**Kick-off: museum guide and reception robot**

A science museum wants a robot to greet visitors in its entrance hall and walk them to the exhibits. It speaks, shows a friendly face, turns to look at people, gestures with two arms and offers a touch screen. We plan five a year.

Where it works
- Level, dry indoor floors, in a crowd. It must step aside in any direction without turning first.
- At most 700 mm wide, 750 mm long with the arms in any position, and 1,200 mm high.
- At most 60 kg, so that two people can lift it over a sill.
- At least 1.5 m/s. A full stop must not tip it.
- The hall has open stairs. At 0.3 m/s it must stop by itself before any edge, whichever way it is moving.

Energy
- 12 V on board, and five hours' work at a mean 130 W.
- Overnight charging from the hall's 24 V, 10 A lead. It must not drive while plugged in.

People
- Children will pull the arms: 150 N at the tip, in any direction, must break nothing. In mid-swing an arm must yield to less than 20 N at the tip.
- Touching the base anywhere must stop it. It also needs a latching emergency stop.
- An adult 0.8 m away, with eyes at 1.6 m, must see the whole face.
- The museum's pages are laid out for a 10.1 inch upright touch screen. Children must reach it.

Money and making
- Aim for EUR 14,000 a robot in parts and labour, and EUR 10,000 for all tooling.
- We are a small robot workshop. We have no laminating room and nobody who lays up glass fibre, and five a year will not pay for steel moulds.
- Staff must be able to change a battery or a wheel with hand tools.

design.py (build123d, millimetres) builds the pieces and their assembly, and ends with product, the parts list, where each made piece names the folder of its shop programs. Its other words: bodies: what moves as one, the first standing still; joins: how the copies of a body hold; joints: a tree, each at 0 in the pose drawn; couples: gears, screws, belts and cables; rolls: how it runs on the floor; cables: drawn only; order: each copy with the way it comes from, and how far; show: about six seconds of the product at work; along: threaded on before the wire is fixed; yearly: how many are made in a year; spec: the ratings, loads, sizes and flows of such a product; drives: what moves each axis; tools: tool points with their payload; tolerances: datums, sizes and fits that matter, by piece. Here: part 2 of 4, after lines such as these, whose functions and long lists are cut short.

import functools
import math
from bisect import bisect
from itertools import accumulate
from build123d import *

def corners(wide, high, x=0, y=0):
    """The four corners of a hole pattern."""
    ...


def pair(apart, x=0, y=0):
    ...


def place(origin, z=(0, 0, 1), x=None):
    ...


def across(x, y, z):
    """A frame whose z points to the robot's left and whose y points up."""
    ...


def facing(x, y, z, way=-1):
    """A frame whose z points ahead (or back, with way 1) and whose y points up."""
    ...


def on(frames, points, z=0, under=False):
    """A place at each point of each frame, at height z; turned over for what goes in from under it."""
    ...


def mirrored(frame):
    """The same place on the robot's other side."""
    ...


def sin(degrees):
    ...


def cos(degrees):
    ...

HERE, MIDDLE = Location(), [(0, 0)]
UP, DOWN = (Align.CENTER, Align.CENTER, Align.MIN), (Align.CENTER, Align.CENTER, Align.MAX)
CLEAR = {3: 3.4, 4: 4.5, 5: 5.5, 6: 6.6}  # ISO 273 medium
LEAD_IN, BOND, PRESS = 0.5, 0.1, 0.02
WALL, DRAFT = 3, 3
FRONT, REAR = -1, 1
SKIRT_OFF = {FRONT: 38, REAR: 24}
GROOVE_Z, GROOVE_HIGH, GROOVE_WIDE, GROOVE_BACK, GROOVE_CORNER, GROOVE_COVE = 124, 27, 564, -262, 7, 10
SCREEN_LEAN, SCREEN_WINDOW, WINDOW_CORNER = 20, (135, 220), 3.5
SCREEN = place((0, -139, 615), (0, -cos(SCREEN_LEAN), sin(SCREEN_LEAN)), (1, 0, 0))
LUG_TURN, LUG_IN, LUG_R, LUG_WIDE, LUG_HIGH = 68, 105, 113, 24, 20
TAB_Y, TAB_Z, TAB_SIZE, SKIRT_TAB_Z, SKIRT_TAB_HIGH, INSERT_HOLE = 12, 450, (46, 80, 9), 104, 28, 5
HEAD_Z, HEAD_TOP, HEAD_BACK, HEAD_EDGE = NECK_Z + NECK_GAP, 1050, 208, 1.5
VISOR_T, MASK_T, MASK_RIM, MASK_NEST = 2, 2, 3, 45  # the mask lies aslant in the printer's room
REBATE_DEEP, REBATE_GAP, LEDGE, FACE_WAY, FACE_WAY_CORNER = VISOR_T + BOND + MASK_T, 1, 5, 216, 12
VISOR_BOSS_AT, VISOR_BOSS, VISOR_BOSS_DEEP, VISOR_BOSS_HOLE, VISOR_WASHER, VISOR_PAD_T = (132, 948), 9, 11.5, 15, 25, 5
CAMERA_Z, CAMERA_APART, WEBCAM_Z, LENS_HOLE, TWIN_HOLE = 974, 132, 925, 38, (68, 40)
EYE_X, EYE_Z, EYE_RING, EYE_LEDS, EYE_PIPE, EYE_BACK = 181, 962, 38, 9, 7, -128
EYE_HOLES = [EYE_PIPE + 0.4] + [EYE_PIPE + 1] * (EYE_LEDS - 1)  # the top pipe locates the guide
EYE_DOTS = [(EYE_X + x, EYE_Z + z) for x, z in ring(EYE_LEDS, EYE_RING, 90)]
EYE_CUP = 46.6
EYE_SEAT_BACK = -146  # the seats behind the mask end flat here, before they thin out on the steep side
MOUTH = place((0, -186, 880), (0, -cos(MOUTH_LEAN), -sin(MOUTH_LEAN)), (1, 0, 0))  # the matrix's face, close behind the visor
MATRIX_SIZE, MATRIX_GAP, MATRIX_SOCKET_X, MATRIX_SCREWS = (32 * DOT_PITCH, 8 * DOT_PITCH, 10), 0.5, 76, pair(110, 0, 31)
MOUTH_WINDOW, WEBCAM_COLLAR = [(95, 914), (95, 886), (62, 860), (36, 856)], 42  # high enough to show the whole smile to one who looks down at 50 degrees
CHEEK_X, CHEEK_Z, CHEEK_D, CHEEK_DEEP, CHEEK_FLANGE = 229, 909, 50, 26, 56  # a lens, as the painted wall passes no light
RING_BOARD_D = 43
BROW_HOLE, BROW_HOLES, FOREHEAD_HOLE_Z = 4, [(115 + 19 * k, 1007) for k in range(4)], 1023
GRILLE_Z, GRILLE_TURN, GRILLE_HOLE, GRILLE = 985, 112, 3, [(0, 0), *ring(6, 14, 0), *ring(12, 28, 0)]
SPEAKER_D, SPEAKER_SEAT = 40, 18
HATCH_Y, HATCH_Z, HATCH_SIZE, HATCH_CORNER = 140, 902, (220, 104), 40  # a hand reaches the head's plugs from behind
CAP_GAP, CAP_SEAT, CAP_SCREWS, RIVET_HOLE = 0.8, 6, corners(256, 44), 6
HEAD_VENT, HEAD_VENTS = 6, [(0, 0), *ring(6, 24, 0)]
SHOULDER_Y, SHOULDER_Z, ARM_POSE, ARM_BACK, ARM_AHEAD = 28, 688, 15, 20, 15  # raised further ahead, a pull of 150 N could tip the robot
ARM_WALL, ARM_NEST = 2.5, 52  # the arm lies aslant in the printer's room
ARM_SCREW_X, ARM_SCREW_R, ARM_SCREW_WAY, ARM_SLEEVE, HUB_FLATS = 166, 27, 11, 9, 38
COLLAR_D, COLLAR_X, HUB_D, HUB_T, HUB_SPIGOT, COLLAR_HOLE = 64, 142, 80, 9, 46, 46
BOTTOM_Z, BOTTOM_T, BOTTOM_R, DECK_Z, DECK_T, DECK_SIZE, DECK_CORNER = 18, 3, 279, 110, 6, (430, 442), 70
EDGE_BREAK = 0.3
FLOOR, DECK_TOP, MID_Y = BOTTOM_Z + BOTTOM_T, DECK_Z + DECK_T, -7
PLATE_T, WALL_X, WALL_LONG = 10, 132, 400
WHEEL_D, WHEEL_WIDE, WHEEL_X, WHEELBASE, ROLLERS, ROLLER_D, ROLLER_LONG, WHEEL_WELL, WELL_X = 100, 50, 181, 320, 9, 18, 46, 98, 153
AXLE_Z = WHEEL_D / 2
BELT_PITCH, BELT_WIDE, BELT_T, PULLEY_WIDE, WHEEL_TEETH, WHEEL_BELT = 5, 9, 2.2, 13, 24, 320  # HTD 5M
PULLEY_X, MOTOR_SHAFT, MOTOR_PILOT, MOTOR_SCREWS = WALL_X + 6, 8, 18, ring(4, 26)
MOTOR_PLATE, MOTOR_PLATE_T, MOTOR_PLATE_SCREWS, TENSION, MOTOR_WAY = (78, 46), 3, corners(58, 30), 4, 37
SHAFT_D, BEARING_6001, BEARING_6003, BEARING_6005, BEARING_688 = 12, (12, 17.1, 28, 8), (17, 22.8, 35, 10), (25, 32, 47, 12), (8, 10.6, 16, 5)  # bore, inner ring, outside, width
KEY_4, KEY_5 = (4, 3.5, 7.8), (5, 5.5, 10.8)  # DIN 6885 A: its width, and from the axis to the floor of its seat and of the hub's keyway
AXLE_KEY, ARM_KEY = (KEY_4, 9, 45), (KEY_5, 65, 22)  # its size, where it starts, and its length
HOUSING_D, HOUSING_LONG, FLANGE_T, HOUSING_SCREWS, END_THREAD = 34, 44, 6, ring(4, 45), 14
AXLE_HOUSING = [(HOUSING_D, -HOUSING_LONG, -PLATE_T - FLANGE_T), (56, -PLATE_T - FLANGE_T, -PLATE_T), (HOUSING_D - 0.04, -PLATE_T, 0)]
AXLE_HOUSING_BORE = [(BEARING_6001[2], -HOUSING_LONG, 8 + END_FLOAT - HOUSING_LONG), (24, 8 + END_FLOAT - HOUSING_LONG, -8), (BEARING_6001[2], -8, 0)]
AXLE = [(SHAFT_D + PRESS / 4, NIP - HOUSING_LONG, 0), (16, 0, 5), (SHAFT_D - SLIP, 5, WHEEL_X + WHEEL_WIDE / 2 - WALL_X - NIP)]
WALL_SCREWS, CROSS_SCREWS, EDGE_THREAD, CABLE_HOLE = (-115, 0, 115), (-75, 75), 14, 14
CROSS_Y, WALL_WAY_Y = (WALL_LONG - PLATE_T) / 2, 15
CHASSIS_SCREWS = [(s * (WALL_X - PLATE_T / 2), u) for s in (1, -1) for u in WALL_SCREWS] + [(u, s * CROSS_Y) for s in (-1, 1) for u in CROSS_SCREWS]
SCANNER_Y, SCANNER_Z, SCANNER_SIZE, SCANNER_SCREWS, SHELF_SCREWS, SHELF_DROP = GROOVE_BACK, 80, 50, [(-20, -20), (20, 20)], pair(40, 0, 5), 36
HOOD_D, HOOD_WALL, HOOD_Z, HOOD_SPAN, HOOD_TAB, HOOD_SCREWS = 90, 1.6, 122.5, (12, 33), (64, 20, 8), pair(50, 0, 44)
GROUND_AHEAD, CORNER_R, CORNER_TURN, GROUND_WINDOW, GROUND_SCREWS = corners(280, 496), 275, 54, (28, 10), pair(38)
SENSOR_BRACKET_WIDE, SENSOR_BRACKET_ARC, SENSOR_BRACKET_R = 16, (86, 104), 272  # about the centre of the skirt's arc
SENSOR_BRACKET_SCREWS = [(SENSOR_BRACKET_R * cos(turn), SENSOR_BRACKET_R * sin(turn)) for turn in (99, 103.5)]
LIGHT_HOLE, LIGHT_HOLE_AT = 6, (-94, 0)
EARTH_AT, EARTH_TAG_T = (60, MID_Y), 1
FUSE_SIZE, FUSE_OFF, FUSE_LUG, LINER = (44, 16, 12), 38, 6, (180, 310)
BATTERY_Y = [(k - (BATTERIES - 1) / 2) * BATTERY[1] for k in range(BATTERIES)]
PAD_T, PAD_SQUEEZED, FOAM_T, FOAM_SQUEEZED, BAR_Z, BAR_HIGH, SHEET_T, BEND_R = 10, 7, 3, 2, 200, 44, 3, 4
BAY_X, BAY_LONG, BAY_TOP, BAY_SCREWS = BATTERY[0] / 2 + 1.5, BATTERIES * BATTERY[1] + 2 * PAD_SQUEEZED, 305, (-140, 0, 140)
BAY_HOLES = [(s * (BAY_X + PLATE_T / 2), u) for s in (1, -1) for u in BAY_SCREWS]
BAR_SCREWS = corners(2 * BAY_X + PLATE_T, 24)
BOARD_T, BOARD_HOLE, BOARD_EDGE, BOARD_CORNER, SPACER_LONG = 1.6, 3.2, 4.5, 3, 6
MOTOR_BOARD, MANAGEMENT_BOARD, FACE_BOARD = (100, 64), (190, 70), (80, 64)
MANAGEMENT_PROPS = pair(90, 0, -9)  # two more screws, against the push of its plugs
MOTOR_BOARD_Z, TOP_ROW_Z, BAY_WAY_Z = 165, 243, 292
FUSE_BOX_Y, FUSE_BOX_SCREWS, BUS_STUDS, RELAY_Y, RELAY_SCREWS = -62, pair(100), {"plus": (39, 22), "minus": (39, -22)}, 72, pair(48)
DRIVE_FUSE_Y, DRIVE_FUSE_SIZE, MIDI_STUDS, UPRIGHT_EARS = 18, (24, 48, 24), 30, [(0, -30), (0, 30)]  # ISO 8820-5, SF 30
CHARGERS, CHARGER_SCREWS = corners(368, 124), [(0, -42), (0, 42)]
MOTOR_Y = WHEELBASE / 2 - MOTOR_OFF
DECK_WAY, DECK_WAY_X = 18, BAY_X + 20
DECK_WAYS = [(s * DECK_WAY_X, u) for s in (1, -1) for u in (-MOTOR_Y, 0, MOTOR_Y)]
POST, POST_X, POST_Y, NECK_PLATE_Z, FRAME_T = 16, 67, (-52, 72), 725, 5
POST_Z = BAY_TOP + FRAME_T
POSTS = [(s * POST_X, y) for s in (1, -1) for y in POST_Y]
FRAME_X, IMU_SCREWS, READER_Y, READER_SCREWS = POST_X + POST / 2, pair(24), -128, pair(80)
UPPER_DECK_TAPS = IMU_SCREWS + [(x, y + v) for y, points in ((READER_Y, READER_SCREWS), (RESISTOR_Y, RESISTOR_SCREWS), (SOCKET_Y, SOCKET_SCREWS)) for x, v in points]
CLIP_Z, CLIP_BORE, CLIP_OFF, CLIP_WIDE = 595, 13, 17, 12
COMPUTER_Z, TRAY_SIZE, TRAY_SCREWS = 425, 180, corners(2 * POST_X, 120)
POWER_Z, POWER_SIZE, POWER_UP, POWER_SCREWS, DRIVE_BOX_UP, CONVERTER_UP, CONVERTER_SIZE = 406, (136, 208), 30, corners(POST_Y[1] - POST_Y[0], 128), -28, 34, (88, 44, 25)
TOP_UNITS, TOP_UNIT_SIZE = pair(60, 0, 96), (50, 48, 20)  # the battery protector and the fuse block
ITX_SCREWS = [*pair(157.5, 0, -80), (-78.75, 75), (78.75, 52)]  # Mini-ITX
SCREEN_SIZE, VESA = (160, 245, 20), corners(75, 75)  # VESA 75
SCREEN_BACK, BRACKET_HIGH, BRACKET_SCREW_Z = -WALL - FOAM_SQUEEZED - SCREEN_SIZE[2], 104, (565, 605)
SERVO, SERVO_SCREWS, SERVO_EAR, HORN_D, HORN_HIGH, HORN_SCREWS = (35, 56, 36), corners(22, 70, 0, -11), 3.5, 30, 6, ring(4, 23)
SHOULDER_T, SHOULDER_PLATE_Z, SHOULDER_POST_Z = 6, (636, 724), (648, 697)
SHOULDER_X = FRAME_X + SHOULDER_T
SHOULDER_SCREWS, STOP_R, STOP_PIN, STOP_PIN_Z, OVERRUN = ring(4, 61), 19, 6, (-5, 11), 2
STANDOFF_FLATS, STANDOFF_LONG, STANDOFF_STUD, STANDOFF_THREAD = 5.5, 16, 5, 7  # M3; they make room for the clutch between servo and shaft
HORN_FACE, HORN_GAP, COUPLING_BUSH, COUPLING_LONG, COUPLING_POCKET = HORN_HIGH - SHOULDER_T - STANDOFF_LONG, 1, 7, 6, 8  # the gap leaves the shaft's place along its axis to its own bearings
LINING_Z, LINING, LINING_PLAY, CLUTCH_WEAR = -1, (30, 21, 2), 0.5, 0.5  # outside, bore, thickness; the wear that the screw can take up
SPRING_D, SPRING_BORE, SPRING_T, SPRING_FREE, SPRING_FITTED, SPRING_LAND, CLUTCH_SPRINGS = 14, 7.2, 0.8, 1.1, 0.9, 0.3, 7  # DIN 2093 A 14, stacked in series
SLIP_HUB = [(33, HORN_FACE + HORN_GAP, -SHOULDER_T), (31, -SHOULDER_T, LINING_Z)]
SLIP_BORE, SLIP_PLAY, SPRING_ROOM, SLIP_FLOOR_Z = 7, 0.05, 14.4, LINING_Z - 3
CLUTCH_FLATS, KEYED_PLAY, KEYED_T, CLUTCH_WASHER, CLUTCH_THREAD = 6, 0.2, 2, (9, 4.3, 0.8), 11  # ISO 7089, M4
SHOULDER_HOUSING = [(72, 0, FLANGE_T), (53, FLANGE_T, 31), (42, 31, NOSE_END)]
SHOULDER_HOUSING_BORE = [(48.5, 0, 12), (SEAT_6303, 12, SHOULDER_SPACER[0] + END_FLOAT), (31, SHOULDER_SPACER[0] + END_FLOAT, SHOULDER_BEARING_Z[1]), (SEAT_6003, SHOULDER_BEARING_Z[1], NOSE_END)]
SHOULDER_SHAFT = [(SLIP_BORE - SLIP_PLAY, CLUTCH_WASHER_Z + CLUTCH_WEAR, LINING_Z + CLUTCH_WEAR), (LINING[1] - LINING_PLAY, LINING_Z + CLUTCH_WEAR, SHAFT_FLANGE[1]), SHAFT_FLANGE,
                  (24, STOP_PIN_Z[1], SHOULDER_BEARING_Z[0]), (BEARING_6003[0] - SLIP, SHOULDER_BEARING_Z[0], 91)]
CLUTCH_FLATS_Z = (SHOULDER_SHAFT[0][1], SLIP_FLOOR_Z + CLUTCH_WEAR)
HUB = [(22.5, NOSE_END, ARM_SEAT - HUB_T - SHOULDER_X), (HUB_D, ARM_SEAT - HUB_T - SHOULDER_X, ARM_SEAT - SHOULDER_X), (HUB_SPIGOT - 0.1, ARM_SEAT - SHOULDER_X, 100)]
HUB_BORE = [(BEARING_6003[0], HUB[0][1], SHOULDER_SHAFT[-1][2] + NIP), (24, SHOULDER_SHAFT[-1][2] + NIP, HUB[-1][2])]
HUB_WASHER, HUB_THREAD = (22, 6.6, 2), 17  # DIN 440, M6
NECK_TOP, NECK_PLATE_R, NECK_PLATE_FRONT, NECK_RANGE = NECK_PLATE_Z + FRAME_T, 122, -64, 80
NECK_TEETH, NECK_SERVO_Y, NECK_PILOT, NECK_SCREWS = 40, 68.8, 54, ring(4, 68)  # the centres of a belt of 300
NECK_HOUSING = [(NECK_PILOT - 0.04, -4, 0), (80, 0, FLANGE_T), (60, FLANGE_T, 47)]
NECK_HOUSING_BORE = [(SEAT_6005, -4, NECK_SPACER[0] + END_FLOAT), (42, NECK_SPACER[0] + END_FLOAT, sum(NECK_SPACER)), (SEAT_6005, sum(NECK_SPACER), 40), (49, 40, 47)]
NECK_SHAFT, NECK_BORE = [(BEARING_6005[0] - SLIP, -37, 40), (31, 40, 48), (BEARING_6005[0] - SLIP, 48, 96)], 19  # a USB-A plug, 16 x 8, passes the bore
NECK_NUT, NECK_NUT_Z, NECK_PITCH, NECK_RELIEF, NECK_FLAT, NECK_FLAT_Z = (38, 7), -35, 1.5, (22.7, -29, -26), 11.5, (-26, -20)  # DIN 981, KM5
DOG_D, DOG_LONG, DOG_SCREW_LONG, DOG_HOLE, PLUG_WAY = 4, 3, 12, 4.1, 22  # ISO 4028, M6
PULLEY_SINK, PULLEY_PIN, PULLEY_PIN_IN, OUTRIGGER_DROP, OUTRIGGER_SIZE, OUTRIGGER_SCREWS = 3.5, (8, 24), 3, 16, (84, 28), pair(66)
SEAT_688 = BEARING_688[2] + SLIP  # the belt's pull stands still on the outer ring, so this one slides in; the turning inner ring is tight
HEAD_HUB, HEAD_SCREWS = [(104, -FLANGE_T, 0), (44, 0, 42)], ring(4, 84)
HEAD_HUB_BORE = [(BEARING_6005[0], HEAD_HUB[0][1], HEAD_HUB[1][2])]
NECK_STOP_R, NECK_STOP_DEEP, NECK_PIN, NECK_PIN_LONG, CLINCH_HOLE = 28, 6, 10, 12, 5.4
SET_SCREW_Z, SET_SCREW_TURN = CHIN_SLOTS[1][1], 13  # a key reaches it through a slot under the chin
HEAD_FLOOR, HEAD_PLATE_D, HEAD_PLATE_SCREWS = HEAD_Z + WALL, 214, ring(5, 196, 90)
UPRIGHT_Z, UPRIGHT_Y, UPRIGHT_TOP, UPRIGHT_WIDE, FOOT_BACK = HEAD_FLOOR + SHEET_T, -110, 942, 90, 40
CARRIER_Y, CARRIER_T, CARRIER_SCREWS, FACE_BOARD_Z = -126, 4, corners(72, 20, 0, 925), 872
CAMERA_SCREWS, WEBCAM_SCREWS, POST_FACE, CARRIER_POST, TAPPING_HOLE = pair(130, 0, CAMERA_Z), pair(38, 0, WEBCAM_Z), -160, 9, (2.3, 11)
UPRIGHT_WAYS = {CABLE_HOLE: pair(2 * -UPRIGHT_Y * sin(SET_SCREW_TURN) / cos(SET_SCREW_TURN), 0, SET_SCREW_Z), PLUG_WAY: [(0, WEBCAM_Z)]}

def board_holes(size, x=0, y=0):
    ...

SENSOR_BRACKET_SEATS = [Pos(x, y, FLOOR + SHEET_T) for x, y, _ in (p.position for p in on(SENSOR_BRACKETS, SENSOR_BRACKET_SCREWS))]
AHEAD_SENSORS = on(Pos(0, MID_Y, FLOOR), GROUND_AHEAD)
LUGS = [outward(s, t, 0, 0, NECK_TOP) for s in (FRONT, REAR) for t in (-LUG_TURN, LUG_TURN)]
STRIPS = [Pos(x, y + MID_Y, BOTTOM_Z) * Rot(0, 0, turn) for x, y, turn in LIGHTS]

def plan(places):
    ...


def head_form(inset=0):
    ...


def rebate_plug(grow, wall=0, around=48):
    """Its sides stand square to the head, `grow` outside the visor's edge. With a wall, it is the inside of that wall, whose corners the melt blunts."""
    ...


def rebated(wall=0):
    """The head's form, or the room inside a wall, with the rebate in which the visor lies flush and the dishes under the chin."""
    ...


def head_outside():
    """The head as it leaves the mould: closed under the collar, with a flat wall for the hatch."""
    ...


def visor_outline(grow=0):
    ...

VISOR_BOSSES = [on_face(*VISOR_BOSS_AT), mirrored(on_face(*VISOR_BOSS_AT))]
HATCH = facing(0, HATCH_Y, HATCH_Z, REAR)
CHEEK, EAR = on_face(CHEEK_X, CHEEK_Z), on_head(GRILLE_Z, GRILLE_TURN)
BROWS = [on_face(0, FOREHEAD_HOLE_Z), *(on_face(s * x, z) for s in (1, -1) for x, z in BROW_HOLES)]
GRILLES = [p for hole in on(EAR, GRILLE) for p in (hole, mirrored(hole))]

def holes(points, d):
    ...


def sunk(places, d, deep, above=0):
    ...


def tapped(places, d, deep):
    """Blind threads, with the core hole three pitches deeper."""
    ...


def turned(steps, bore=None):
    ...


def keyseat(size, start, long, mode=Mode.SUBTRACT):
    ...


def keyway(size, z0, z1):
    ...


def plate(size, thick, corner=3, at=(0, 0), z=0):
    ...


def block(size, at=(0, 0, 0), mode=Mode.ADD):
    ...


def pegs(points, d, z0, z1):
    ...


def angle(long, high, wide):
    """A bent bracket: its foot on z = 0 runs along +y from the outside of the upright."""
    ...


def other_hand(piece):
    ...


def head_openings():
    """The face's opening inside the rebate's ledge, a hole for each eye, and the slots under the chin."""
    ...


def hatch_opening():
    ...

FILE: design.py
def make_head_shell():
    with BuildPart() as room:
        add(rebated(WALL))
        split(bisect_by=Plane.XY.offset(HEAD_FLOOR))
        split(bisect_by=Plane.XZ.offset(WALL - HATCH_Y))
    with BuildPart() as head:
        add(head_outside())
        add(room.part, mode=Mode.SUBTRACT)
        extrude(Plane.XZ.offset(80) * head_openings(), 150, dir=(0, -1, 0), mode=Mode.SUBTRACT)
        sunk([CHEEK, mirrored(CHEEK)], CHEEK_D, 14, 2)
        sunk(BROWS, BROW_HOLE, 9, 2)
        sunk(VISOR_BOSSES, VISOR_BOSS_HOLE, VISOR_BOSS_DEEP)
        sunk(GRILLES, GRILLE_HOLE, 11, 2)
        extrude(Plane.XZ.offset(-HATCH_Y) * hatch_opening(), WALL, dir=(0, -1, 0), mode=Mode.SUBTRACT)
        sunk(on(HATCH, CAP_SCREWS), RIVET_HOLE, WALL)
        sunk(on(HERE, MIDDLE, HEAD_Z, True), HEAD_HUB[1][0] + 1, 2 * WALL)
        sunk(on(HERE, HEAD_SCREWS + HEAD_PLATE_SCREWS, HEAD_Z, True), CLEAR[4], 2 * WALL)
    return head.part


def make_head_cap():
    """Covers the hatch. Its four bosses stand on the flanges of rivet nuts."""
    seats = on(HATCH, CAP_SCREWS, CAP_GAP + CAP_SEAT)
    with BuildPart() as room:
        add(head_form(ARM_WALL))
        split(bisect_by=Plane.XZ.offset(ARM_WALL - HEAD_BACK))
        sunk(seats, 14, 2 * CAP_SEAT, 60)
    with BuildPart() as cap:
        add(head_form())
        split(bisect_by=Plane.XZ.offset(-HEAD_BACK))
        split(bisect_by=Plane.XZ.offset(-HATCH_Y - CAP_GAP), keep=Keep.BOTTOM)
        add(room.part, mode=Mode.SUBTRACT)
        sunk(seats, CLEAR[4], CAP_SEAT)
        sunk(seats, 9, 0, 60)
        sunk(on(HATCH, HEAD_VENTS, HEAD_BACK - HATCH_Y), HEAD_VENT, 2 * WALL)
    return cap.part


def camera_openings(rim=0):
    with BuildSketch() as openings:
        with Locations(*pair(CAMERA_APART, 0, CAMERA_Z), (0, WEBCAM_Z)):
            Circle(LENS_HOLE / 2 - rim)
        with Locations((0, CAMERA_Z)):
            SlotOverall(*(size - 2 * rim for size in TWIN_HOLE))
    return openings.sketch


def make_visor():
    """Smoked, and pierced only for the cameras: eyes and mouth shine through its tint."""
    with BuildPart() as visor:
        extrude(Plane.XZ.offset(80) * visor_outline(), 150, dir=(0, -1, 0))
        add(head_form(), mode=Mode.INTERSECT)
        add(head_form(VISOR_T), mode=Mode.SUBTRACT)
        extrude(Plane.XZ.offset(80) * camera_openings(), 150, dir=(0, -1, 0), mode=Mode.SUBTRACT)
    return visor.part


def mouth_window(grow=0):
    """The room between the matrix's face and the visor."""
    with BuildPart() as window:
        with BuildSketch(Plane.XZ.offset(80)):
            Polygon(*MOUTH_WINDOW[::-1], *((-x, z) for x, z in MOUTH_WINDOW), align=None)
            offset(amount=grow)
        extrude(amount=150, dir=(0, -1, 0))
        split(bisect_by=Plane(MOUTH).offset(MATRIX_GAP - grow))
    return window.part


def make_visor_mask():
    """The black backing that is bonded behind the visor. It frames cameras and mouth, carries the eyes, and has the bosses for the two screws."""
    with BuildPart() as shade:  # it stops short of the matrix, and shuts behind its upper edge
        add(mouth_window(MASK_T))
        with Locations(MOUTH * Pos(0, MATRIX_SIZE[1] / 2 + MATRIX_GAP, MATRIX_GAP)):
            Box(2 * MATRIX_SIZE[0], 2 * MATRIX_SIZE[1], MATRIX_SIZE[2], align=(Align.CENTER, Align.MAX, Align.MAX), mode=Mode.SUBTRACT)
    with BuildPart() as window:
        add(mouth_window())
        sunk([facing(0, -80, WEBCAM_Z, REAR)], WEBCAM_COLLAR, 150)
    with BuildPart() as eye_seats:
        with Locations(*(facing(s * EYE_X, EYE_SEAT_BACK, EYE_Z) for s in (1, -1))):
            Cylinder(EYE_CUP / 2 + 0.6, 80, align=UP)
        add(head_form(REBATE_DEEP + WALL), mode=Mode.SUBTRACT)
    with BuildPart() as mask:
        add(rebate_plug(0))
        add(head_form(REBATE_DEEP), mode=Mode.SUBTRACT)
        add(eye_seats.part)
        add(shade.part)
        with Locations(*on(VISOR_BOSSES, MIDDLE, -VISOR_BOSS_DEEP)):
            Cylinder(VISOR_BOSS / 2, VISOR_BOSS_DEEP, align=UP)
        add(head_form(REBATE_DEEP - MASK_T), mode=Mode.INTERSECT)
        add(window.part, mode=Mode.SUBTRACT)
        extrude(Plane.XZ.offset(80) * camera_openings(MASK_RIM), 150, dir=(0, -1, 0), mode=Mode.SUBTRACT)
        for (x, z), d in zip(EYE_DOTS, EYE_HOLES):
            sunk([facing(s * x, -80, z, REAR) for s in (1, -1)], d, 150)
        sunk(on(VISOR_BOSSES, MIDDLE, -VISOR_BOSS_DEEP, True), INSERT_HOLE, 7.5)
    with BuildPart() as nested:
        add(mask.part, rotation=(0, MASK_NEST, 0))
    return nested.part


def board_cup(outside, deep):
    """A cup, open toward -z, with a rebate for a ring board."""
    Cylinder(outside / 2, deep, align=UP)
    sunk(on(HERE, MIDDLE, 0, True), RING_BOARD_D + 0.4, BOARD_T)


@functools.cache
def make_left_eye_light_guide():
    """Nine pipes carry the light of the flat ring board through the mask to the back of the curved visor."""
    with BuildPart() as guide:
        board_cup(EYE_CUP, 7)
        sunk(on(HERE, MIDDLE, 0, True), RING_BOARD_D - 1.4, 5)
        pegs([(x - EYE_X, z - EYE_Z) for x, z in EYE_DOTS], EYE_PIPE, 6, 80)
        add(facing(EYE_X, EYE_BACK, EYE_Z).inverse() * head_form(VISOR_T + 2 * BOND), mode=Mode.INTERSECT)
    return guide.part


def make_right_eye_light_guide():
    return other_hand(make_left_eye_light_guide())


@functools.cache
def make_left_cheek_lens():
    seat = CHEEK * Pos(0, 0, -CHEEK_DEEP)
    with BuildPart() as room:
        with Locations(seat):
            Cylinder(RING_BOARD_D / 2 - 0.7, CHEEK_DEEP, align=UP)
        add(head_form(VISOR_T), mode=Mode.INTERSECT)
    with BuildPart() as flange:  # it stops against the inside of the shell
        with Locations(CHEEK * Pos(0, 0, -4 * WALL)):
            Cylinder(CHEEK_FLANGE / 2, 4 * WALL, align=UP)
        add(head_form(WALL + BOND), mode=Mode.INTERSECT)
    with BuildPart() as lens:
        with Locations(seat):
            Cylinder(CHEEK_D / 2 - 0.15, CHEEK_DEEP + 2, align=UP)
        add(head_form(), mode=Mode.INTERSECT)
        add(flange.part)
        add(room.part, mode=Mode.SUBTRACT)
        sunk([seat], RING_BOARD_D + 0.4, 1, BOARD_T)
    return lens.part


def make_right_cheek_lens():
    return other_hand(make_left_cheek_lens())


@functools.cache
def make_left_speaker_cup():
    seat = EAR * Pos(0, 0, -SPEAKER_SEAT)
    with BuildPart() as cup:
        with Locations(seat * Pos(0, 0, -4)):
            Cylinder(SPEAKER_D / 2 + 2, SPEAKER_SEAT + 4, align=UP)
        add(head_form(WALL + BOND), mode=Mode.INTERSECT)
        sunk([seat], SPEAKER_D + 0.3, 5)
        sunk([seat], SPEAKER_D - 4, 1, SPEAKER_SEAT)
    return cup.part


def make_right_speaker_cup():
    return other_hand(make_left_speaker_cup())


UPRIGHT = facing(0, 0, -UPRIGHT_Z)
UPRIGHT_TAPS = board_holes(FACE_BOARD, 0, FACE_BOARD_Z) + CARRIER_SCREWS
FOOT_HOLE = HEAD_HUB[1][0] + 0.5


def make_head_plate():
    """Stiffens the shell's floor from the hub out to the collar."""
    with BuildPart() as disc:
        pegs(MIDDLE, HEAD_PLATE_D, 0, SHEET_T)
        holes(MIDDLE, FOOT_HOLE)
        holes(HEAD_SCREWS, CLEAR[4])
        holes(HEAD_PLATE_SCREWS, CLINCH_HOLE)
    return disc.part


def make_head_bracket():
    with BuildPart() as bracket:
        angle(FOOT_BACK - UPRIGHT_Y, UPRIGHT_TOP - UPRIGHT_Z, UPRIGHT_WIDE)
        holes([(0, -UPRIGHT_Y)], FOOT_HOLE)
        holes([(x, y - UPRIGHT_Y) for x, y in HEAD_SCREWS], CLINCH_HOLE)
        for d, points in UPRIGHT_WAYS.items():
            sunk(on(UPRIGHT, points), d, SHEET_T)
        sunk(on(UPRIGHT, UPRIGHT_TAPS), 3, SHEET_T)
    return bracket.part


FACE = facing(0, CARRIER_Y, 0)
FACE_SEATS = on(MOUTH, MATRIX_SCREWS, -MATRIX_SIZE[2]) + on(FACE, WEBCAM_SCREWS, CARRIER_Y - POST_FACE)


def make_face_carrier():
    """Holds both cameras and the mouth matrix. z = 0 is its front face, y the height above the floor."""
    seats = [FACE.inverse() * seat for seat in FACE_SEATS]
    with BuildPart() as carrier:
        with Locations(*seats):
            Cylinder(CARRIER_POST / 2, 80, align=DOWN)
        split(bisect_by=Plane.XY)
        with BuildSketch() as outline:
            Polygon((-66, 897), (66, 897), (92, 945), (92, 995), (-92, 995), (-92, 945), align=None)
            fillet(outline.vertices(), 6)
        extrude(outline.sketch, -CARRIER_T)
        pegs(CARRIER_SCREWS, 12, CARRIER_Y - UPRIGHT_Y, 0)
        holes(CARRIER_SCREWS + CAMERA_SCREWS, CLEAR[3])
        holes([(0, CAMERA_Z), (0, WEBCAM_Z)], PLUG_WAY)
        sunk(seats, *TAPPING_HOLE)
    return carrier.part


def make_head_hub():
    with BuildPart() as hub:
        turned(HEAD_HUB, HEAD_HUB_BORE)
        holes(HEAD_SCREWS, CLEAR[4])
        holes([(0, -NECK_STOP_R)], NECK_PIN - PRESS)
        sunk([HEAD_SET_SCREW], 6, HEAD_HUB[1][0] / 2)
    return hub.part


HEAD_SET_SCREW = Rot(0, 0, SET_SCREW_TURN) * facing(0, -HEAD_HUB[1][0] / 2, SET_SCREW_Z - HEAD_Z)


# ---------------------------------------------------------------- Chassis

BOTTOM_TAPS = plan(on(AHEAD_SENSORS, GROUND_SCREWS) + SENSOR_BRACKET_SEATS) + [EARTH_AT]
SENSOR_BRACKET_TAPS = [(x, y + CORNER_R) for x, y in GROUND_SCREWS]


def bottom_blank():
    """The wheels' wells are open to the rim, so that a wheel and its belt come off sideways, once the sensor's bracket is off."""
    with BuildPart() as bottom:
        with BuildSketch() as outline:
            with Locations((0, (SKIRT_OFF[REAR] - SKIRT_OFF[FRONT]) / 2)):
                SlotCenterToCenter(SKIRT_OFF[FRONT] + SKIRT_OFF[REAR], 2 * BOTTOM_R, rotation=90)
            with Locations(*corners(2 * WELL_X + BOTTOM_R, WHEELBASE, 0, MID_Y)):
                Rectangle(BOTTOM_R, WHEEL_WELL, mode=Mode.SUBTRACT)
            fillet([v for v in outline.vertices() if abs(abs(v.Y - MID_Y) - WHEELBASE / 2) < WHEEL_WELL / 2 + 1], 5)
            with Locations(*plan(AHEAD_SENSORS)):
                RectangleRounded(*GROUND_WINDOW, 2, mode=Mode.SUBTRACT)
        extrude(amount=BOTTOM_T)
        holes([(x, y + MID_Y) for x, y in CHASSIS_SCREWS], CLEAR[5])
        holes(plan(on(STRIPS, [LIGHT_HOLE_AT])), LIGHT_HOLE)
        holes(BOTTOM_TAPS, 3)
    return bottom.part


def make_bottom_plate():
    """A hand meets its rim and the sensors' windows, so their edges are broken on both faces."""
    with BuildPart() as bottom:
        add(bottom_blank())
        chamfer([edge for face in bottom.faces().filter_by(Plane.XY) for wire in face.wires() if len(wire.edges()) > 1 for edge in wire.edges()], EDGE_BREAK)
    return bottom.part


def make_sensor_bracket():
    """Reaches from the bottom plate over a wheel's well. Turned over, it serves the other hand."""
    with BuildPart() as bracket:
        with BuildSketch():
            SlotArc(Edge.make_circle(CORNER_R, start_angle=SENSOR_BRACKET_ARC[0], end_angle=SENSOR_BRACKET_ARC[1]), SENSOR_BRACKET_WIDE)
            with Locations((0, CORNER_R)):
                RectangleRounded(*GROUND_WINDOW, 2, mode=Mode.SUBTRACT)
        extrude(amount=SHEET_T)
        holes(SENSOR_BRACKET_SCREWS, CLEAR[3])
        holes(SENSOR_BRACKET_TAPS, 3)
    return bracket.part


def edge_places(along, low, high):
    """Places for screws into the lower and the upper edge of an upright plate."""
    return [place((u, v, PLATE_T / 2), (0, way, 0)) for v, way in ((low, -1), (high, 1)) for u in along]


WALL_LOW, WALL_HIGH = FLOOR - AXLE_Z, DECK_Z - AXLE_Z
WALL_TAPS = plan(on(on(HERE, pair(WHEELBASE)), HOUSING_SCREWS) + on(on(HERE, pair(2 * MOTOR_Y)), MOTOR_PLATE_SCREWS))
WALL_EDGES, CROSS_EDGES = edge_places(WALL_SCREWS, WALL_LOW, WALL_HIGH), edge_places(CROSS_SCREWS, WALL_LOW, WALL_HIGH)
BAY_EDGES = edge_places(BAY_SCREWS, DECK_TOP, BAY_TOP) + [place((s * BAY_LONG / 2, BAR_Z + y, PLATE_T / 2), (s, 0, 0)) for s in (-1, 1) for _, y in BAR_SCREWS[:2]]
BAY_TAPS = {3: [p for y in (-MOTOR_Y, MOTOR_Y) for p in board_holes(MOTOR_BOARD, y, MOTOR_BOARD_Z)] + board_holes(MANAGEMENT_BOARD, 0, TOP_ROW_Z) + [(u, TOP_ROW_Z + v) for u, v in MANAGEMENT_PROPS],
            4: [(FUSE_BOX_Y + u, TOP_ROW_Z) for u, _ in FUSE_BOX_SCREWS] + [(RELAY_Y + u, TOP_ROW_Z) for u, _ in RELAY_SCREWS] + [(DRIVE_FUSE_Y, TOP_ROW_Z + v) for _, v in UPRIGHT_EARS]}
DECK_TAPS = plan(on(on(HERE, CHARGERS), CHARGER_SCREWS) + on(Pos(0, SCANNER_Y - MID_Y), HOOD_SCREWS))


def make_side_wall():
    """y = 0 at the height of the axles."""
    with BuildPart() as wall:
        block((WALL_LONG, WALL_HIGH - WALL_LOW, PLATE_T), (0, (WALL_LOW + WALL_HIGH) / 2, 0))
        with BuildSketch():
            with Locations(*pair(2 * MOTOR_Y)):
                SlotCenterToCenter(TENSION, MOTOR_WAY)
        extrude(amount=PLATE_T, mode=Mode.SUBTRACT)
        holes(pair(WHEELBASE), HOUSING_D)
        holes([(0, WALL_WAY_Y)], CABLE_HOLE)
        holes(WALL_TAPS, 4)
        tapped(WALL_EDGES, 5, EDGE_THREAD)
    return wall.part


CROSS_WAYS = pair(100, 0, WALL_WAY_Y)

def make_cross_wall():
    with BuildPart() as wall:
        block((2 * (WALL_X - PLATE_T) - 0.4, WALL_HIGH - WALL_LOW, PLATE_T), (0, (WALL_LOW + WALL_HIGH) / 2, 0))
        holes(CROSS_WAYS, CABLE_HOLE)
        holes(SHELF_SCREWS, 4)
        tapped(CROSS_EDGES, 5, EDGE_THREAD)
    return wall.part


def make_deck():
    with BuildPart() as deck:
        plate(DECK_SIZE, DECK_T, DECK_CORNER)
        holes(CHASSIS_SCREWS + BAY_HOLES, CLEAR[5])
        holes(DECK_WAYS, DECK_WAY)
        holes(DECK_TAPS, 3)
    return deck.part


def make_battery_panel():
    """A side of the battery bay, which carries boards. y is the height above the floor."""
    with BuildPart() as panel:
        block((BAY_LONG, BAY_TOP - DECK_TOP, PLATE_T), (0, (DECK_TOP + BAY_TOP) / 2, 0))
        holes([(y, BAY_WAY_Z) for y in BATTERY_Y], CABLE_HOLE)
        for d, points in BAY_TAPS.items():
            holes(points, d)
        tapped(BAY_EDGES, 5, EDGE_THREAD)
    return panel.part


def make_upper_deck():
    with BuildPart() as deck:
        plate((2 * (BAY_X + PLATE_T + 3), BAY_LONG), FRAME_T, 4)
        holes(BAY_HOLES + [(x, y - MID_Y) for x, y in POSTS], CLEAR[5])
        holes(UPPER_DECK_TAPS, 3)
    return deck.part


def make_battery_bar():
    with BuildPart() as bar:
        plate((2 * (BAY_X + PLATE_T + 3), BAR_HIGH), FRAME_T)
        holes(BAR_SCREWS, CLEAR[5])
    return bar.part


def make_battery_pad():
    with BuildPart() as pad:
        plate((160, BAR_HIGH - 4), PAD_T)
    return pad.part


def make_deck_liner():
    """Keeps the batteries' terminals from the metal above them."""
    with BuildPart() as liner:
        plate(LINER, FOAM_T)
        holes([(x, y - MID_Y) for x, y in POSTS], 14)
    return liner.part


def make_motor_plate():
    """Its slots set the belt's tension."""
    with BuildPart() as mount:
        plate(MOTOR_PLATE, MOTOR_PLATE_T)
        with BuildSketch():
            with Locations(*MOTOR_PLATE_SCREWS):
                SlotCenterToCenter(TENSION, CLEAR[4])
        extrude(amount=MOTOR_PLATE_T, mode=Mode.SUBTRACT)
        holes(MIDDLE, MOTOR_PILOT + 0.3)
        holes(MOTOR_SCREWS, CLEAR[3])
    return mount.part


def make_axle_housing():
    with BuildPart() as housing:
        turned(AXLE_HOUSING, AXLE_HOUSING_BORE)
        holes(HOUSING_SCREWS, CLEAR[4])
    return housing.part


def make_axle():
    with BuildPart() as axle:
        turned(AXLE)
        keyseat(*AXLE_KEY)
        tapped(on(HERE, MIDDLE, AXLE[0][1], True) + on(HERE, MIDDLE, AXLE[-1][2]), 5, END_THREAD)
    return axle.part


SHELF_LONG, SHELF_WIDE = MID_Y - WALL_LONG / 2 - SCANNER_Y + SCANNER_SIZE / 2 + 2, SCANNER_SIZE + 8
SHELF = place((0, MID_Y - WALL_LONG / 2, SCANNER_Z), (0, 0, -1), (1, 0, 0))
SHELF_HOLES = {3: [(x, SHELF.position.Y - SCANNER_Y - y) for x, y in SCANNER_SCREWS], 4: [(x, SCANNER_Z - AXLE_Z - y) for x, y in SHELF_SCREWS]}


def make_scanner_shelf():
    with BuildPart() as shelf:
        angle(SHELF_LONG, SHELF_DROP, SHELF_WIDE)
        holes(SHELF_HOLES[3], CLEAR[3])
        sunk(on(facing(0, 0, 0), SHELF_HOLES[4]), CLEAR[4], SHEET_T)
    return shelf.part


def make_scanner_hood():
    """Shuts the groove's opening behind the scanner. It stands on the deck, clear of the shell."""
    floor, roof, (front, back) = HOOD_Z - DECK_TOP, GROOVE_Z + GROOVE_HIGH - DECK_TOP, HOOD_SPAN
    with BuildPart() as room:
        pegs(MIDDLE, HOOD_D - 2 * HOOD_WALL, floor + HOOD_WALL, roof)
        split(bisect_by=Plane.XZ.offset(HOOD_WALL - back))
    with BuildPart() as hood:
        pegs(MIDDLE, HOOD_D, floor, roof + HOOD_WALL)
        split(bisect_by=Plane.XZ.offset(-back))
        add(room.part, mode=Mode.SUBTRACT)
        block((HOOD_D, HOOD_D, roof), (0, front - HOOD_D / 2, floor + HOOD_WALL), Mode.SUBTRACT)
        sunk(on(HERE, MIDDLE, floor + HOOD_WALL), SCANNER_SIZE, HOOD_WALL)
        block(HOOD_TAB, (0, back - HOOD_WALL + HOOD_TAB[1] / 2, 0))
        holes(HOOD_SCREWS, CLEAR[3])
    return hood.part


# ---------------------------------------------------------------- Upper frame, shoulders and neck


POST_THREAD = 18
POST_TAPS = ([across(POST / 2, 0, z - POST_Z) for z in (*(POWER_Z + v for _, v in POWER_SCREWS[:2]), *BRACKET_SCREW_Z, *SHOULDER_POST_Z)]
             + [facing(0, POST / 2, z - POST_Z, REAR) for z in (*(COMPUTER_Z + v for _, v in TRAY_SCREWS[:2]), CLIP_Z)])


def make_post():
    """Square bar. Its cross holes set the height of all that the tower carries."""
    with BuildPart() as post:
        block((POST, POST, NECK_PLATE_Z - POST_Z))
        tapped(on(HERE, MIDDLE, 0, True) + on(HERE, MIDDLE, NECK_PLATE_Z - POST_Z), 5, POST_THREAD)
        sunk(POST_TAPS, 5, POST)
    return post.part


POWER_TAPS = [(u, v) for u, _ in FUSE_BOX_SCREWS for v in (DRIVE_BOX_UP, CONVERTER_UP)] + plan(on(on(HERE, TOP_UNITS), UPRIGHT_EARS))


def make_power_tray():
    with BuildPart() as tray:
        plate(POWER_SIZE, SHEET_T, 6, (0, POWER_UP))
        holes(POWER_SCREWS, CLEAR[5])
        holes(POWER_TAPS, 4)
    return tray.part


def make_computer_tray():
    with BuildPart() as tray:
        plate((TRAY_SIZE, TRAY_SIZE), SHEET_T, 6)
        with BuildSketch():
            RectangleRounded(96, 130, 12)
        extrude(amount=SHEET_T, mode=Mode.SUBTRACT)
        holes(TRAY_SCREWS, CLEAR[5])
        holes(ITX_SCREWS, 3)
    return tray.part


BRACKET = SCREEN * Pos(0, 0, SCREEN_BACK) * Rot(0, 180, 0)


def on_cheek(y, z):
    """A point of the robot's side view, as it lies on a cheek of the screen bracket."""
    p = Plane(BRACKET).to_local_coords(Vector(0, y, z))
    return (p.Y, p.Z)


BRACKET_CHEEK = [(-BRACKET_HIGH / 2, 0), (BRACKET_HIGH / 2, 0), (BRACKET_HIGH / 2, 16), on_cheek(POST_Y[0] + 10, BRACKET_SCREW_Z[1] + 12), on_cheek(POST_Y[0] + 10, BRACKET_SCREW_Z[0] - 12), (-BRACKET_HIGH / 2, 16)]
BRACKET_HOLES, BRACKET_WAY = [on_cheek(POST_Y[0], z) for z in BRACKET_SCREW_Z], 40


def make_screen_bracket():
    with BuildPart() as bracket:
        with BuildSketch(Plane.XZ) as section:
            with Locations((0, 100)):
                RectangleRounded(2 * (FRAME_X + SHEET_T), 200, BEND_R + SHEET_T)
                RectangleRounded(2 * FRAME_X, 200 - 2 * SHEET_T, BEND_R, mode=Mode.SUBTRACT)
        extrude(amount=100, both=True)
        with BuildSketch(Plane.YZ):
            Polygon(*BRACKET_CHEEK, align=None)
            with Locations(*BRACKET_HOLES):
                Circle(CLEAR[5] / 2, mode=Mode.SUBTRACT)
        extrude(amount=100, both=True, mode=Mode.INTERSECT)
        holes(VESA, CLEAR[4])
        holes(MIDDLE, BRACKET_WAY)
    return bracket.part


def make_screen_gasket():
    with BuildPart() as gasket:
        with BuildSketch():
            RectangleRounded(SCREEN_WINDOW[0] + 15, SCREEN_WINDOW[1] + 17, 10)
            RectangleRounded(SCREEN_WINDOW[0] + 1, SCREEN_WINDOW[1] + 3, WINDOW_CORNER, mode=Mode.SUBTRACT)
        extrude(amount=FOAM_T)
    return gasket.part


SHOULDER_POST_SCREWS = [(y - SHOULDER_Y, z - SHOULDER_Z) for y in POST_Y for z in SHOULDER_POST_Z]


def make_shoulder_plate():
    """The shaft's pin runs in the notch beside the slip hub's hole, whose ends stop the arm just past its range."""
    low, high = SHOULDER_PLATE_Z
    with BuildPart() as cheek:
        plate((POST_Y[1] - POST_Y[0] + POST, high - low), SHOULDER_T, 4, (sum(POST_Y) / 2 - SHOULDER_Y, (low + high) / 2 - SHOULDER_Z))
        with BuildSketch():
            Circle(HORN_D / 2 + 2.5)
            SlotArc(Edge.make_circle(STOP_R, start_angle=270 - ARM_AHEAD - OVERRUN, end_angle=270 + ARM_BACK + OVERRUN), STOP_PIN + 1)
        extrude(amount=SHOULDER_T, mode=Mode.SUBTRACT)
        holes(SHOULDER_POST_SCREWS, CLEAR[5])
        holes(SHOULDER_SCREWS, 4)
        holes(SERVO_SCREWS, 3)
    return cheek.part


def make_shoulder_housing():
    """Its nose carries the outer bearing through the shell, close to the arm."""
    with BuildPart() as housing:
        turned(SHOULDER_HOUSING, SHOULDER_HOUSING_BORE)
        holes(SHOULDER_SCREWS, CLEAR[4])
    return housing.part


def make_shoulder_shaft():
    """Its inner end carries the clutch: the lining on the flange, and slip hub, keyed washer and springs on the spigot. The stop pin is on the arm's side of the clutch."""
    with BuildPart() as shaft:
        turned(SHOULDER_SHAFT)
        keyseat(*ARM_KEY)
        for s in (1, -1):
            block((SLIP_BORE, SLIP_BORE, CLUTCH_FLATS_Z[1] - CLUTCH_FLATS_Z[0]), (0, s * (CLUTCH_FLATS + SLIP_BORE) / 2, CLUTCH_FLATS_Z[0]), Mode.SUBTRACT)
        holes([(STOP_R, 0)], STOP_PIN - PRESS)
        tapped(on(HERE, MIDDLE, SHOULDER_SHAFT[0][1], True), 4, CLUTCH_THREAD)
        tapped(on(HERE, MIDDLE, SHOULDER_SHAFT[-1][2]), 6, HUB_THREAD)
    return shaft.part


def make_slip_hub():
    """It is free on the shaft's spigot, and drives only by friction, on the lining and the keyed washer. Four pockets slide over the elastic bushes on the servo's horn."""
    with BuildPart() as hub:
        turned(SLIP_HUB, [(SLIP_BORE, SLIP_HUB[0][1], LINING_Z)])
        sunk(on(HERE, MIDDLE, SLIP_HUB[0][1], True), SPRING_ROOM, SLIP_FLOOR_Z - SLIP_HUB[0][1])
        sunk(on(HERE, HORN_SCREWS, SLIP_HUB[0][1], True), COUPLING_BUSH, COUPLING_POCKET)
    return hub.part


def make_keyed_washer():
    """The clutch's second friction face. The spigot's flats hold it, so that a slip turns neither the springs nor their screw."""
    with BuildPart() as washer:
        with BuildSketch():
            Circle(SPRING_D / 2)
        extrude(amount=KEYED_T)
        with BuildSketch():
            Circle((SLIP_BORE + KEYED_PLAY) / 2)
            Rectangle(SPRING_D, CLUTCH_FLATS + KEYED_PLAY, mode=Mode.INTERSECT)
        extrude(amount=KEYED_T, mode=Mode.SUBTRACT)
    return washer.part


HUB_TAPS = [facing(0, s * HUB_FLATS / 2, ARM_SCREW_X - SHOULDER_X, s) for s in (1, -1)]


def make_shoulder_hub():
    """Two flats on its spigot turn the arm. Each has a thread for the arm's screw, so that the hub serves either side."""
    with BuildPart() as hub:
        turned(HUB, HUB_BORE)
        keyway(KEY_5, *HUB_BORE[0][1:])
        for s in (1, -1):
            block((HUB_SPIGOT, HUB_SPIGOT, HUB[-1][2]), (0, s * (HUB_FLATS + HUB_SPIGOT) / 2, HUB[-1][1]), Mode.SUBTRACT)
        sunk(HUB_TAPS, 6, HUB_FLATS / 2)
    return hub.part


NECK_SERVO = place((0, NECK_SERVO_Y, NECK_TOP), (0, 0, -1), (0, 1, 0))
OUTRIGGER = Pos(0, NECK_SERVO_Y, NECK_PLATE_Z - OUTRIGGER_DROP - FRAME_T)
NECK_TAPS = {3: plan(on(NECK_SERVO, SERVO_SCREWS)), 4: NECK_SCREWS + plan(on(OUTRIGGER, OUTRIGGER_SCREWS))}
NECK_WAYS = [(0, 104)]


def make_neck_plate():
    with BuildPart() as neck:
        with BuildSketch() as outline:
            Circle(NECK_PLATE_R)
            with Locations((0, NECK_PLATE_FRONT)):
                Rectangle(2 * NECK_PLATE_R, NECK_PLATE_R, align=(Align.CENTER, Align.MAX), mode=Mode.SUBTRACT)
            fillet(outline.vertices().group_by(Axis.Y)[0], 6)
        extrude(amount=FRAME_T)
        holes(MIDDLE, NECK_PILOT + 0.2)
        holes([(0, NECK_SERVO_Y)], HORN_D + 4)
        holes(NECK_WAYS, CABLE_HOLE)
        holes(POSTS, CLEAR[5])
        holes(plan(on(LUGS, [(0, LUG_R)])), CLEAR[4])
        for d, points in NECK_TAPS.items():
            holes(points, d)
    return neck.part


def make_outrigger():
    """It slides over the bearing on the free end of the neck servo's pulley. Its slots follow the servo when the belt is tensioned."""
    with BuildPart() as bridge:
        plate(OUTRIGGER_SIZE, FRAME_T, 6)
        with BuildSketch():
            with Locations(*OUTRIGGER_SCREWS):
                SlotCenterToCenter(2, CLEAR[4], rotation=90)
        extrude(amount=FRAME_T, mode=Mode.SUBTRACT)
        holes(MIDDLE, SEAT_688)
    return bridge.part


def neck_stop_slot():
    """The head's pin runs in it; its ends stop the head just past its range."""
    with BuildSketch() as slot:
        SlotArc(Edge.make_circle(NECK_STOP_R, start_angle=270 - NECK_RANGE - OVERRUN, end_angle=270 + NECK_RANGE + OVERRUN), NECK_PIN + 1)
    return slot.sketch


def make_neck_housing():
    with BuildPart() as housing:
        turned(NECK_HOUSING, NECK_HOUSING_BORE)
        extrude(Plane.XY.offset(NECK_HOUSING[-1][2]) * neck_stop_slot(), NECK_STOP_DEEP, dir=(0, 0, -1), mode=Mode.SUBTRACT)
        holes(NECK_SCREWS, CLEAR[4])
    return housing.part


DOG_SEAT = across(NECK_SHAFT[-1][0] / 2, 0, SET_SCREW_Z - NECK_TOP)


def make_neck_shaft():
    """Hollow for the head's cables. A locknut clamps pulley, inner rings and spacer against its collar; the dog of the hub's screw stands in its wall."""
    with BuildPart() as shaft:
        turned(NECK_SHAFT, [(NECK_BORE, NECK_SHAFT[0][1], NECK_SHAFT[-1][2])])
        with BuildSketch(Plane.XZ):
            with Locations((NECK_RELIEF[0] / 2, NECK_RELIEF[1])):
                Rectangle(5, NECK_RELIEF[2] - NECK_RELIEF[1], align=Align.MIN)
        revolve(axis=Axis.Z, mode=Mode.SUBTRACT)
        block((10, 20, NECK_FLAT_Z[1] - NECK_FLAT_Z[0]), (NECK_FLAT + 5, 0, NECK_FLAT_Z[0]), Mode.SUBTRACT)
        sunk([DOG_SEAT], DOG_HOLE, 2 * DOG_LONG)
    return shaft.part


# ---------------------------------------------------------------- Circuit boards


def bare_board(size, props=()):
    with BuildPart() as board:
        plate(size, BOARD_T, BOARD_CORNER)
        holes([*board_holes(size), *props], BOARD_HOLE)
    return board.part


def make_motor_board():
    return bare_board(MOTOR_BOARD)


def make_management_board():
    return bare_board(MANAGEMENT_BOARD, MANAGEMENT_PROPS)


def make_face_board():
    return bare_board(FACE_BOARD)


def make_eye_board():
    with BuildPart() as board:
        Cylinder(RING_BOARD_D / 2, BOARD_T, align=UP)
    return board.part


def make_cheek_board():
    return make_eye_board()


# ---------------------------------------------------------------- Bought parts


def socket(across_flats, top, deep):
    with BuildSketch(Plane.XY.offset(top)) as key:
        RegularPolygon(across_flats / 2, 6, major_radius=False)
    extrude(key.sketch, -deep, mode=Mode.SUBTRACT)


@functools.cache
def cap_screw(d, long):  # ISO 4762
    with BuildPart() as screw:
        Cylinder({3: 5.5, 4: 7, 5: 8.5, 6: 10}[d] / 2, d, align=UP)
        Cylinder(d / 2, long, align=DOWN)
        socket({3: 2.5, 4: 3, 5: 4, 6: 5}[d], d, 0.55 * d)
    return screw.part


@functools.cache
def button_screw(d, long):  # ISO 7380
    r, high = 0.95 * d, 0.55 * d
    with BuildPart() as screw:
        with BuildSketch(Plane.XZ):
            with BuildLine():
                Polyline((0.4 * d, high), (0, high), (0, -long), (d / 2, -long), (d / 2, 0), (r, 0), (r, 0.15 * high))
                RadiusArc((0.4 * d, high), (r, 0.15 * high), 1.1 * d)
            make_face()
        revolve(axis=Axis.Z)
        socket({3: 2, 4: 2.5, 5: 3}[d], high, 0.6 * high)
    return screw.part


@functools.cache
def set_screw(d, long):  # ISO 4026
    with BuildPart() as screw:
        Cylinder(d / 2, long, align=DOWN)
        chamfer(screw.faces().sort_by(Axis.Z)[0].edges(), 0.12 * d)
        socket(d / 2, 0, d / 2)
    return screw.part


def make_head_set_screw():  # ISO 4028
    with BuildPart() as screw:
        Cylinder(3, DOG_SCREW_LONG - DOG_LONG, align=DOWN)
        Cylinder(DOG_D / 2, DOG_SCREW_LONG, align=DOWN)
        socket(3, 0, 3)
    return screw.part


def make_neck_nut():
    with BuildPart() as nut:
        pegs(MIDDLE, NECK_NUT[0], 0, NECK_NUT[1])
        holes(MIDDLE, BEARING_6005[0])
        with PolarLocations(NECK_NUT[0] / 2, 4):
            Box(4, 5, NECK_NUT[1], align=UP, mode=Mode.SUBTRACT)
    return nut.part


def make_tapping_screw():
    with BuildPart() as screw:
        Cylinder(5.5 / 2, 2.4, align=UP)
        fillet(screw.faces().sort_by(Axis.Z)[-1].edges(), 1)
        Cylinder(2.9 / 2, 9.5, align=DOWN)
        chamfer(screw.faces().sort_by(Axis.Z)[0].edges(), 1.1)
    return screw.part


@functools.cache
def sleeve(outside, bore, long, down=False):
    """A washer, spacer, insert or pin."""
    with BuildPart() as part:
        Cylinder(outside / 2, long, align=DOWN if down else UP)
        if bore:
            holes(MIDDLE, bore)
    return part.part


@functools.cache
def bearing_ring(sizes, outer):
    bore, inner, outside, wide = sizes
    with BuildPart() as part:
        Cylinder((outside if outer else inner) / 2, wide, align=UP)
        holes(MIDDLE, inner + 0.6 if outer else bore)
        chamfer([e for e in part.edges().filter_by(GeomType.CIRCLE) if abs(2 * e.radius - (outside if outer else bore)) < 0.01], 0.3)
    return part.part


def spacer(long, bearing):
    """Stands between two inner rings, so that clamping them doesn't load the balls."""
    return sleeve(bearing[0] + 4, bearing[0] + 0.2, long)


def key(size, start, long):
    with BuildPart() as part:
        keyseat(size, start, long, Mode.ADD)
    return part.part


@functools.cache
def collared(shank, long, collar, high, bore):
    """A bush, rivet nut or clinch nut; z = 0 is the face that its collar bears on."""
    with BuildPart() as bush:
        pegs(MIDDLE, shank, -long, 0)
        pegs(MIDDLE, collar, 0, high)
        holes(MIDDLE, bore)
    return bush.part


def cable_bush(hole, long=5):
    return collared(hole - 2 * BOND, long, hole + 3, 1.5, hole - 2.5)


def make_cable_clip():
    """z = 0 is the face that it is screwed to; the cables run along y."""
    with BuildPart() as clip:
        with BuildSketch(Plane.XZ):
            with Locations((CLIP_OFF, CLIP_BORE / 2 + SHEET_T / 2)):
                Circle(CLIP_BORE / 2 + SHEET_T / 2)
            with Locations((-6, 0)):
                Rectangle(CLIP_OFF + 3, SHEET_T, align=(Align.MIN, Align.MIN))
            with Locations((CLIP_OFF, CLIP_BORE / 2 + SHEET_T / 2)):
                Circle(CLIP_BORE / 2, mode=Mode.SUBTRACT)
        extrude(amount=CLIP_WIDE / 2, both=True)
        holes(MIDDLE, CLEAR[5])
    return clip.part


def split_bush(hole, long=5):
    """Clipped round the cables and pushed home after their plugs have passed."""
    with BuildPart() as bush:
        add(collared(hole + 2 * PRESS, long, hole + 3, 1.5, hole - 2.5))
        block((0.4, hole, 2 * long), (0, hole / 2, -long), Mode.SUBTRACT)
    return bush.part


def make_earth_tag():
    with BuildPart() as tag:
        with BuildSketch():
            Circle(4)
            Rectangle(10, 4, align=(Align.MIN, Align.CENTER))
        extrude(amount=EARTH_TAG_T)
        with Locations((13, 0, 2.5)):
            Cylinder(2.4, 10, rotation=(0, 90, 0))
        holes(MIDDLE, CLEAR[3])
    return tag.part


def pulley_r(teeth):
    return teeth * BELT_PITCH / (2 * math.pi) - 0.57


def toothed(teeth):
    """An HTD 5M pulley between its flanges, from z = 0."""
    with BuildSketch(Plane.XY.offset(1)) as rim:
        Circle(pulley_r(teeth))
        with PolarLocations(pulley_r(teeth) - 0.6, teeth):
            Circle(1.6, mode=Mode.SUBTRACT)
    extrude(rim.sketch, PULLEY_WIDE - 2)
    for z in (0, PULLEY_WIDE - 1):
        pegs(MIDDLE, 2 * round(pulley_r(teeth) + 2.5), z, z + 1)


def make_axle_pulley():
    with BuildPart() as pulley:
        toothed(WHEEL_TEETH)
        pegs(MIDDLE, 22, WALL_X + AXLE[1][2] - PULLEY_X, WHEEL_X - WHEEL_WIDE / 2 - PULLEY_X)
        holes(MIDDLE, SHAFT_D)
        keyway(KEY_4, -5, 25)
    return pulley.part


MOTOR_SET_SCREW, NECK_SET_SCREW = across(MOTOR_SHAFT / 2 - 1, 0, PULLEY_WIDE + 3.5), across(NECK_FLAT, 0, -4.5)


def make_motor_pulley():
    with BuildPart() as pulley:
        toothed(WHEEL_TEETH)
        pegs(MIDDLE, 20, 0, PULLEY_WIDE + 7)
        holes(MIDDLE, MOTOR_SHAFT + 0.02)
        sunk([MOTOR_SET_SCREW], 4, 0, 8)
    return pulley.part


def make_neck_pulley():
    with BuildPart() as pulley:
        toothed(NECK_TEETH)
        pegs(MIDDLE, 38, -9, 0)
        pegs(MIDDLE, 31, 0, PULLEY_WIDE + 2)
        holes(MIDDLE, BEARING_6005[0])
        sunk([NECK_SET_SCREW], 4, 0, 9)
    return pulley.part


def make_servo_pulley():
    """The outrigger's bearing is pressed onto its pin until the inner ring stops on the boss."""
    with BuildPart() as pulley:
        toothed(WHEEL_TEETH)
        pegs(MIDDLE, BEARING_688[1], 0, FRAME_T + OUTRIGGER_DROP - HORN_HIGH)
        holes(MIDDLE, PULLEY_PIN[0])
        holes(HORN_SCREWS, CLEAR[3])
        sunk(on(HERE, HORN_SCREWS, PULLEY_WIDE), 6, PULLEY_SINK)
    return pulley.part


def belt(teeth, other, apart):
    """From a pulley at the origin to one on +x."""
    lean = math.degrees(math.asin((pulley_r(teeth) - pulley_r(other)) / apart))
    with BuildPart() as loop:
        with BuildSketch(Plane.XY.offset((PULLEY_WIDE - BELT_WIDE) / 2)):
            for grow, mode in ((BELT_T, Mode.ADD), (0, Mode.SUBTRACT)):
                a, b = pulley_r(teeth) + grow, pulley_r(other) + grow
                p, q = (a * sin(lean), a * cos(lean)), (apart + b * sin(lean), b * cos(lean))
                with BuildLine():
                    ThreePointArc(p, (-a, 0), (p[0], -p[1]))
                    Line((p[0], -p[1]), (q[0], -q[1]))
                    ThreePointArc((q[0], -q[1]), (apart + b, 0), q)
                    Line(q, p)
                make_face(mode=mode)
        extrude(amount=BELT_WIDE, dir=(0, 0, 1))
    return loop.part


ROLLER_R, ROLLER_PIN = (WHEEL_D - ROLLER_D) / 2, 4


def roller_places(hand):
    """The rollers lie at 45 degrees; the first is at the bottom."""
    return [Rot(0, 0, 270 + 360 * k / ROLLERS) * place((ROLLER_R, 0, 0), (0, hand, 1), (1, 0, 0)) for k in range(ROLLERS)]


def make_roller():
    end = WHEEL_D / 2 - math.hypot(ROLLER_R, ROLLER_LONG / 2 * sin(45))
    with BuildPart() as roller:
        with BuildSketch(Plane.XZ):
            with BuildLine():
                Polyline((end, ROLLER_LONG / 2), (ROLLER_PIN / 2, ROLLER_LONG / 2), (ROLLER_PIN / 2, -ROLLER_LONG / 2), (end, -ROLLER_LONG / 2))
                ThreePointArc((end, -ROLLER_LONG / 2), (ROLLER_D / 2, 0), (end, ROLLER_LONG / 2))
            make_face()
        revolve(axis=Axis.Z)
    return roller.part


def wheel(hand):
    """Hub and two lobed plates, whose lobes are bent square to the rollers' pins."""
    with BuildPart() as body:
        Cylinder(14, WHEEL_WIDE)
        with Locations((0, 0, -22), (0, 0, 22)):
            Cylinder(33, 2)
        with Locations(*roller_places(hand)):
            Cylinder(ROLLER_PIN / 2, ROLLER_LONG + 4)
        with Locations(*(p * Pos(-6, 0, s * (ROLLER_LONG / 2 + 1.5)) for p in roller_places(hand) for s in (-1, 1))):
            Box(20, 13, 2)
        holes(MIDDLE, SHAFT_D)
        keyway(KEY_4, -WHEEL_WIDE, WHEEL_WIDE)
    return body.part


def make_gearmotor():
    with BuildPart() as motor:
        pegs(MIDDLE, MOTOR_PILOT, 0, 2)
        pegs(MIDDLE, 32, -38, 0)
        pegs(MIDDLE, 35, -109, -38)
        plate((30, 41), 19, 8, (0, 5.5), -128)
        sunk(on(HERE, MIDDLE, 2), MOTOR_SHAFT + 0.04, 22)
        sunk(on(HERE, MOTOR_SCREWS), 3, 7)
    return motor.part


def make_gearmotor_shaft():
    with BuildPart() as shaft:
        pegs(MIDDLE, MOTOR_SHAFT, -20, 26)
        block((2, MOTOR_SHAFT, 16), (MOTOR_SHAFT / 2, 0, 10), Mode.SUBTRACT)
    return shaft.part


def make_servo():
    """z = 0 is the face that it is screwed on by; the slots in its ears set a belt's tension."""
    with BuildPart() as servo:
        plate(SERVO[:2], -SERVO[2], 4, (0, -11))
        plate((SERVO[0], 80), -SERVO_EAR, 3, (0, -11))
        with BuildSketch():
            with Locations(*SERVO_SCREWS):
                SlotCenterToCenter(2, CLEAR[3])
        extrude(amount=-SERVO_EAR, mode=Mode.SUBTRACT)
        sunk([HERE], HORN_D + 0.6, 4)
        sunk([HERE], 10.04, 20)
    return servo.part


def make_servo_standoff():
    with BuildPart() as standoff:
        with BuildSketch():
            RegularPolygon(STANDOFF_FLATS / 2, 6, major_radius=False)
        extrude(amount=STANDOFF_LONG)
        pegs(MIDDLE, 3, -STANDOFF_STUD, 0)
        sunk(on(HERE, MIDDLE, STANDOFF_LONG), 3, STANDOFF_THREAD)
    return standoff.part
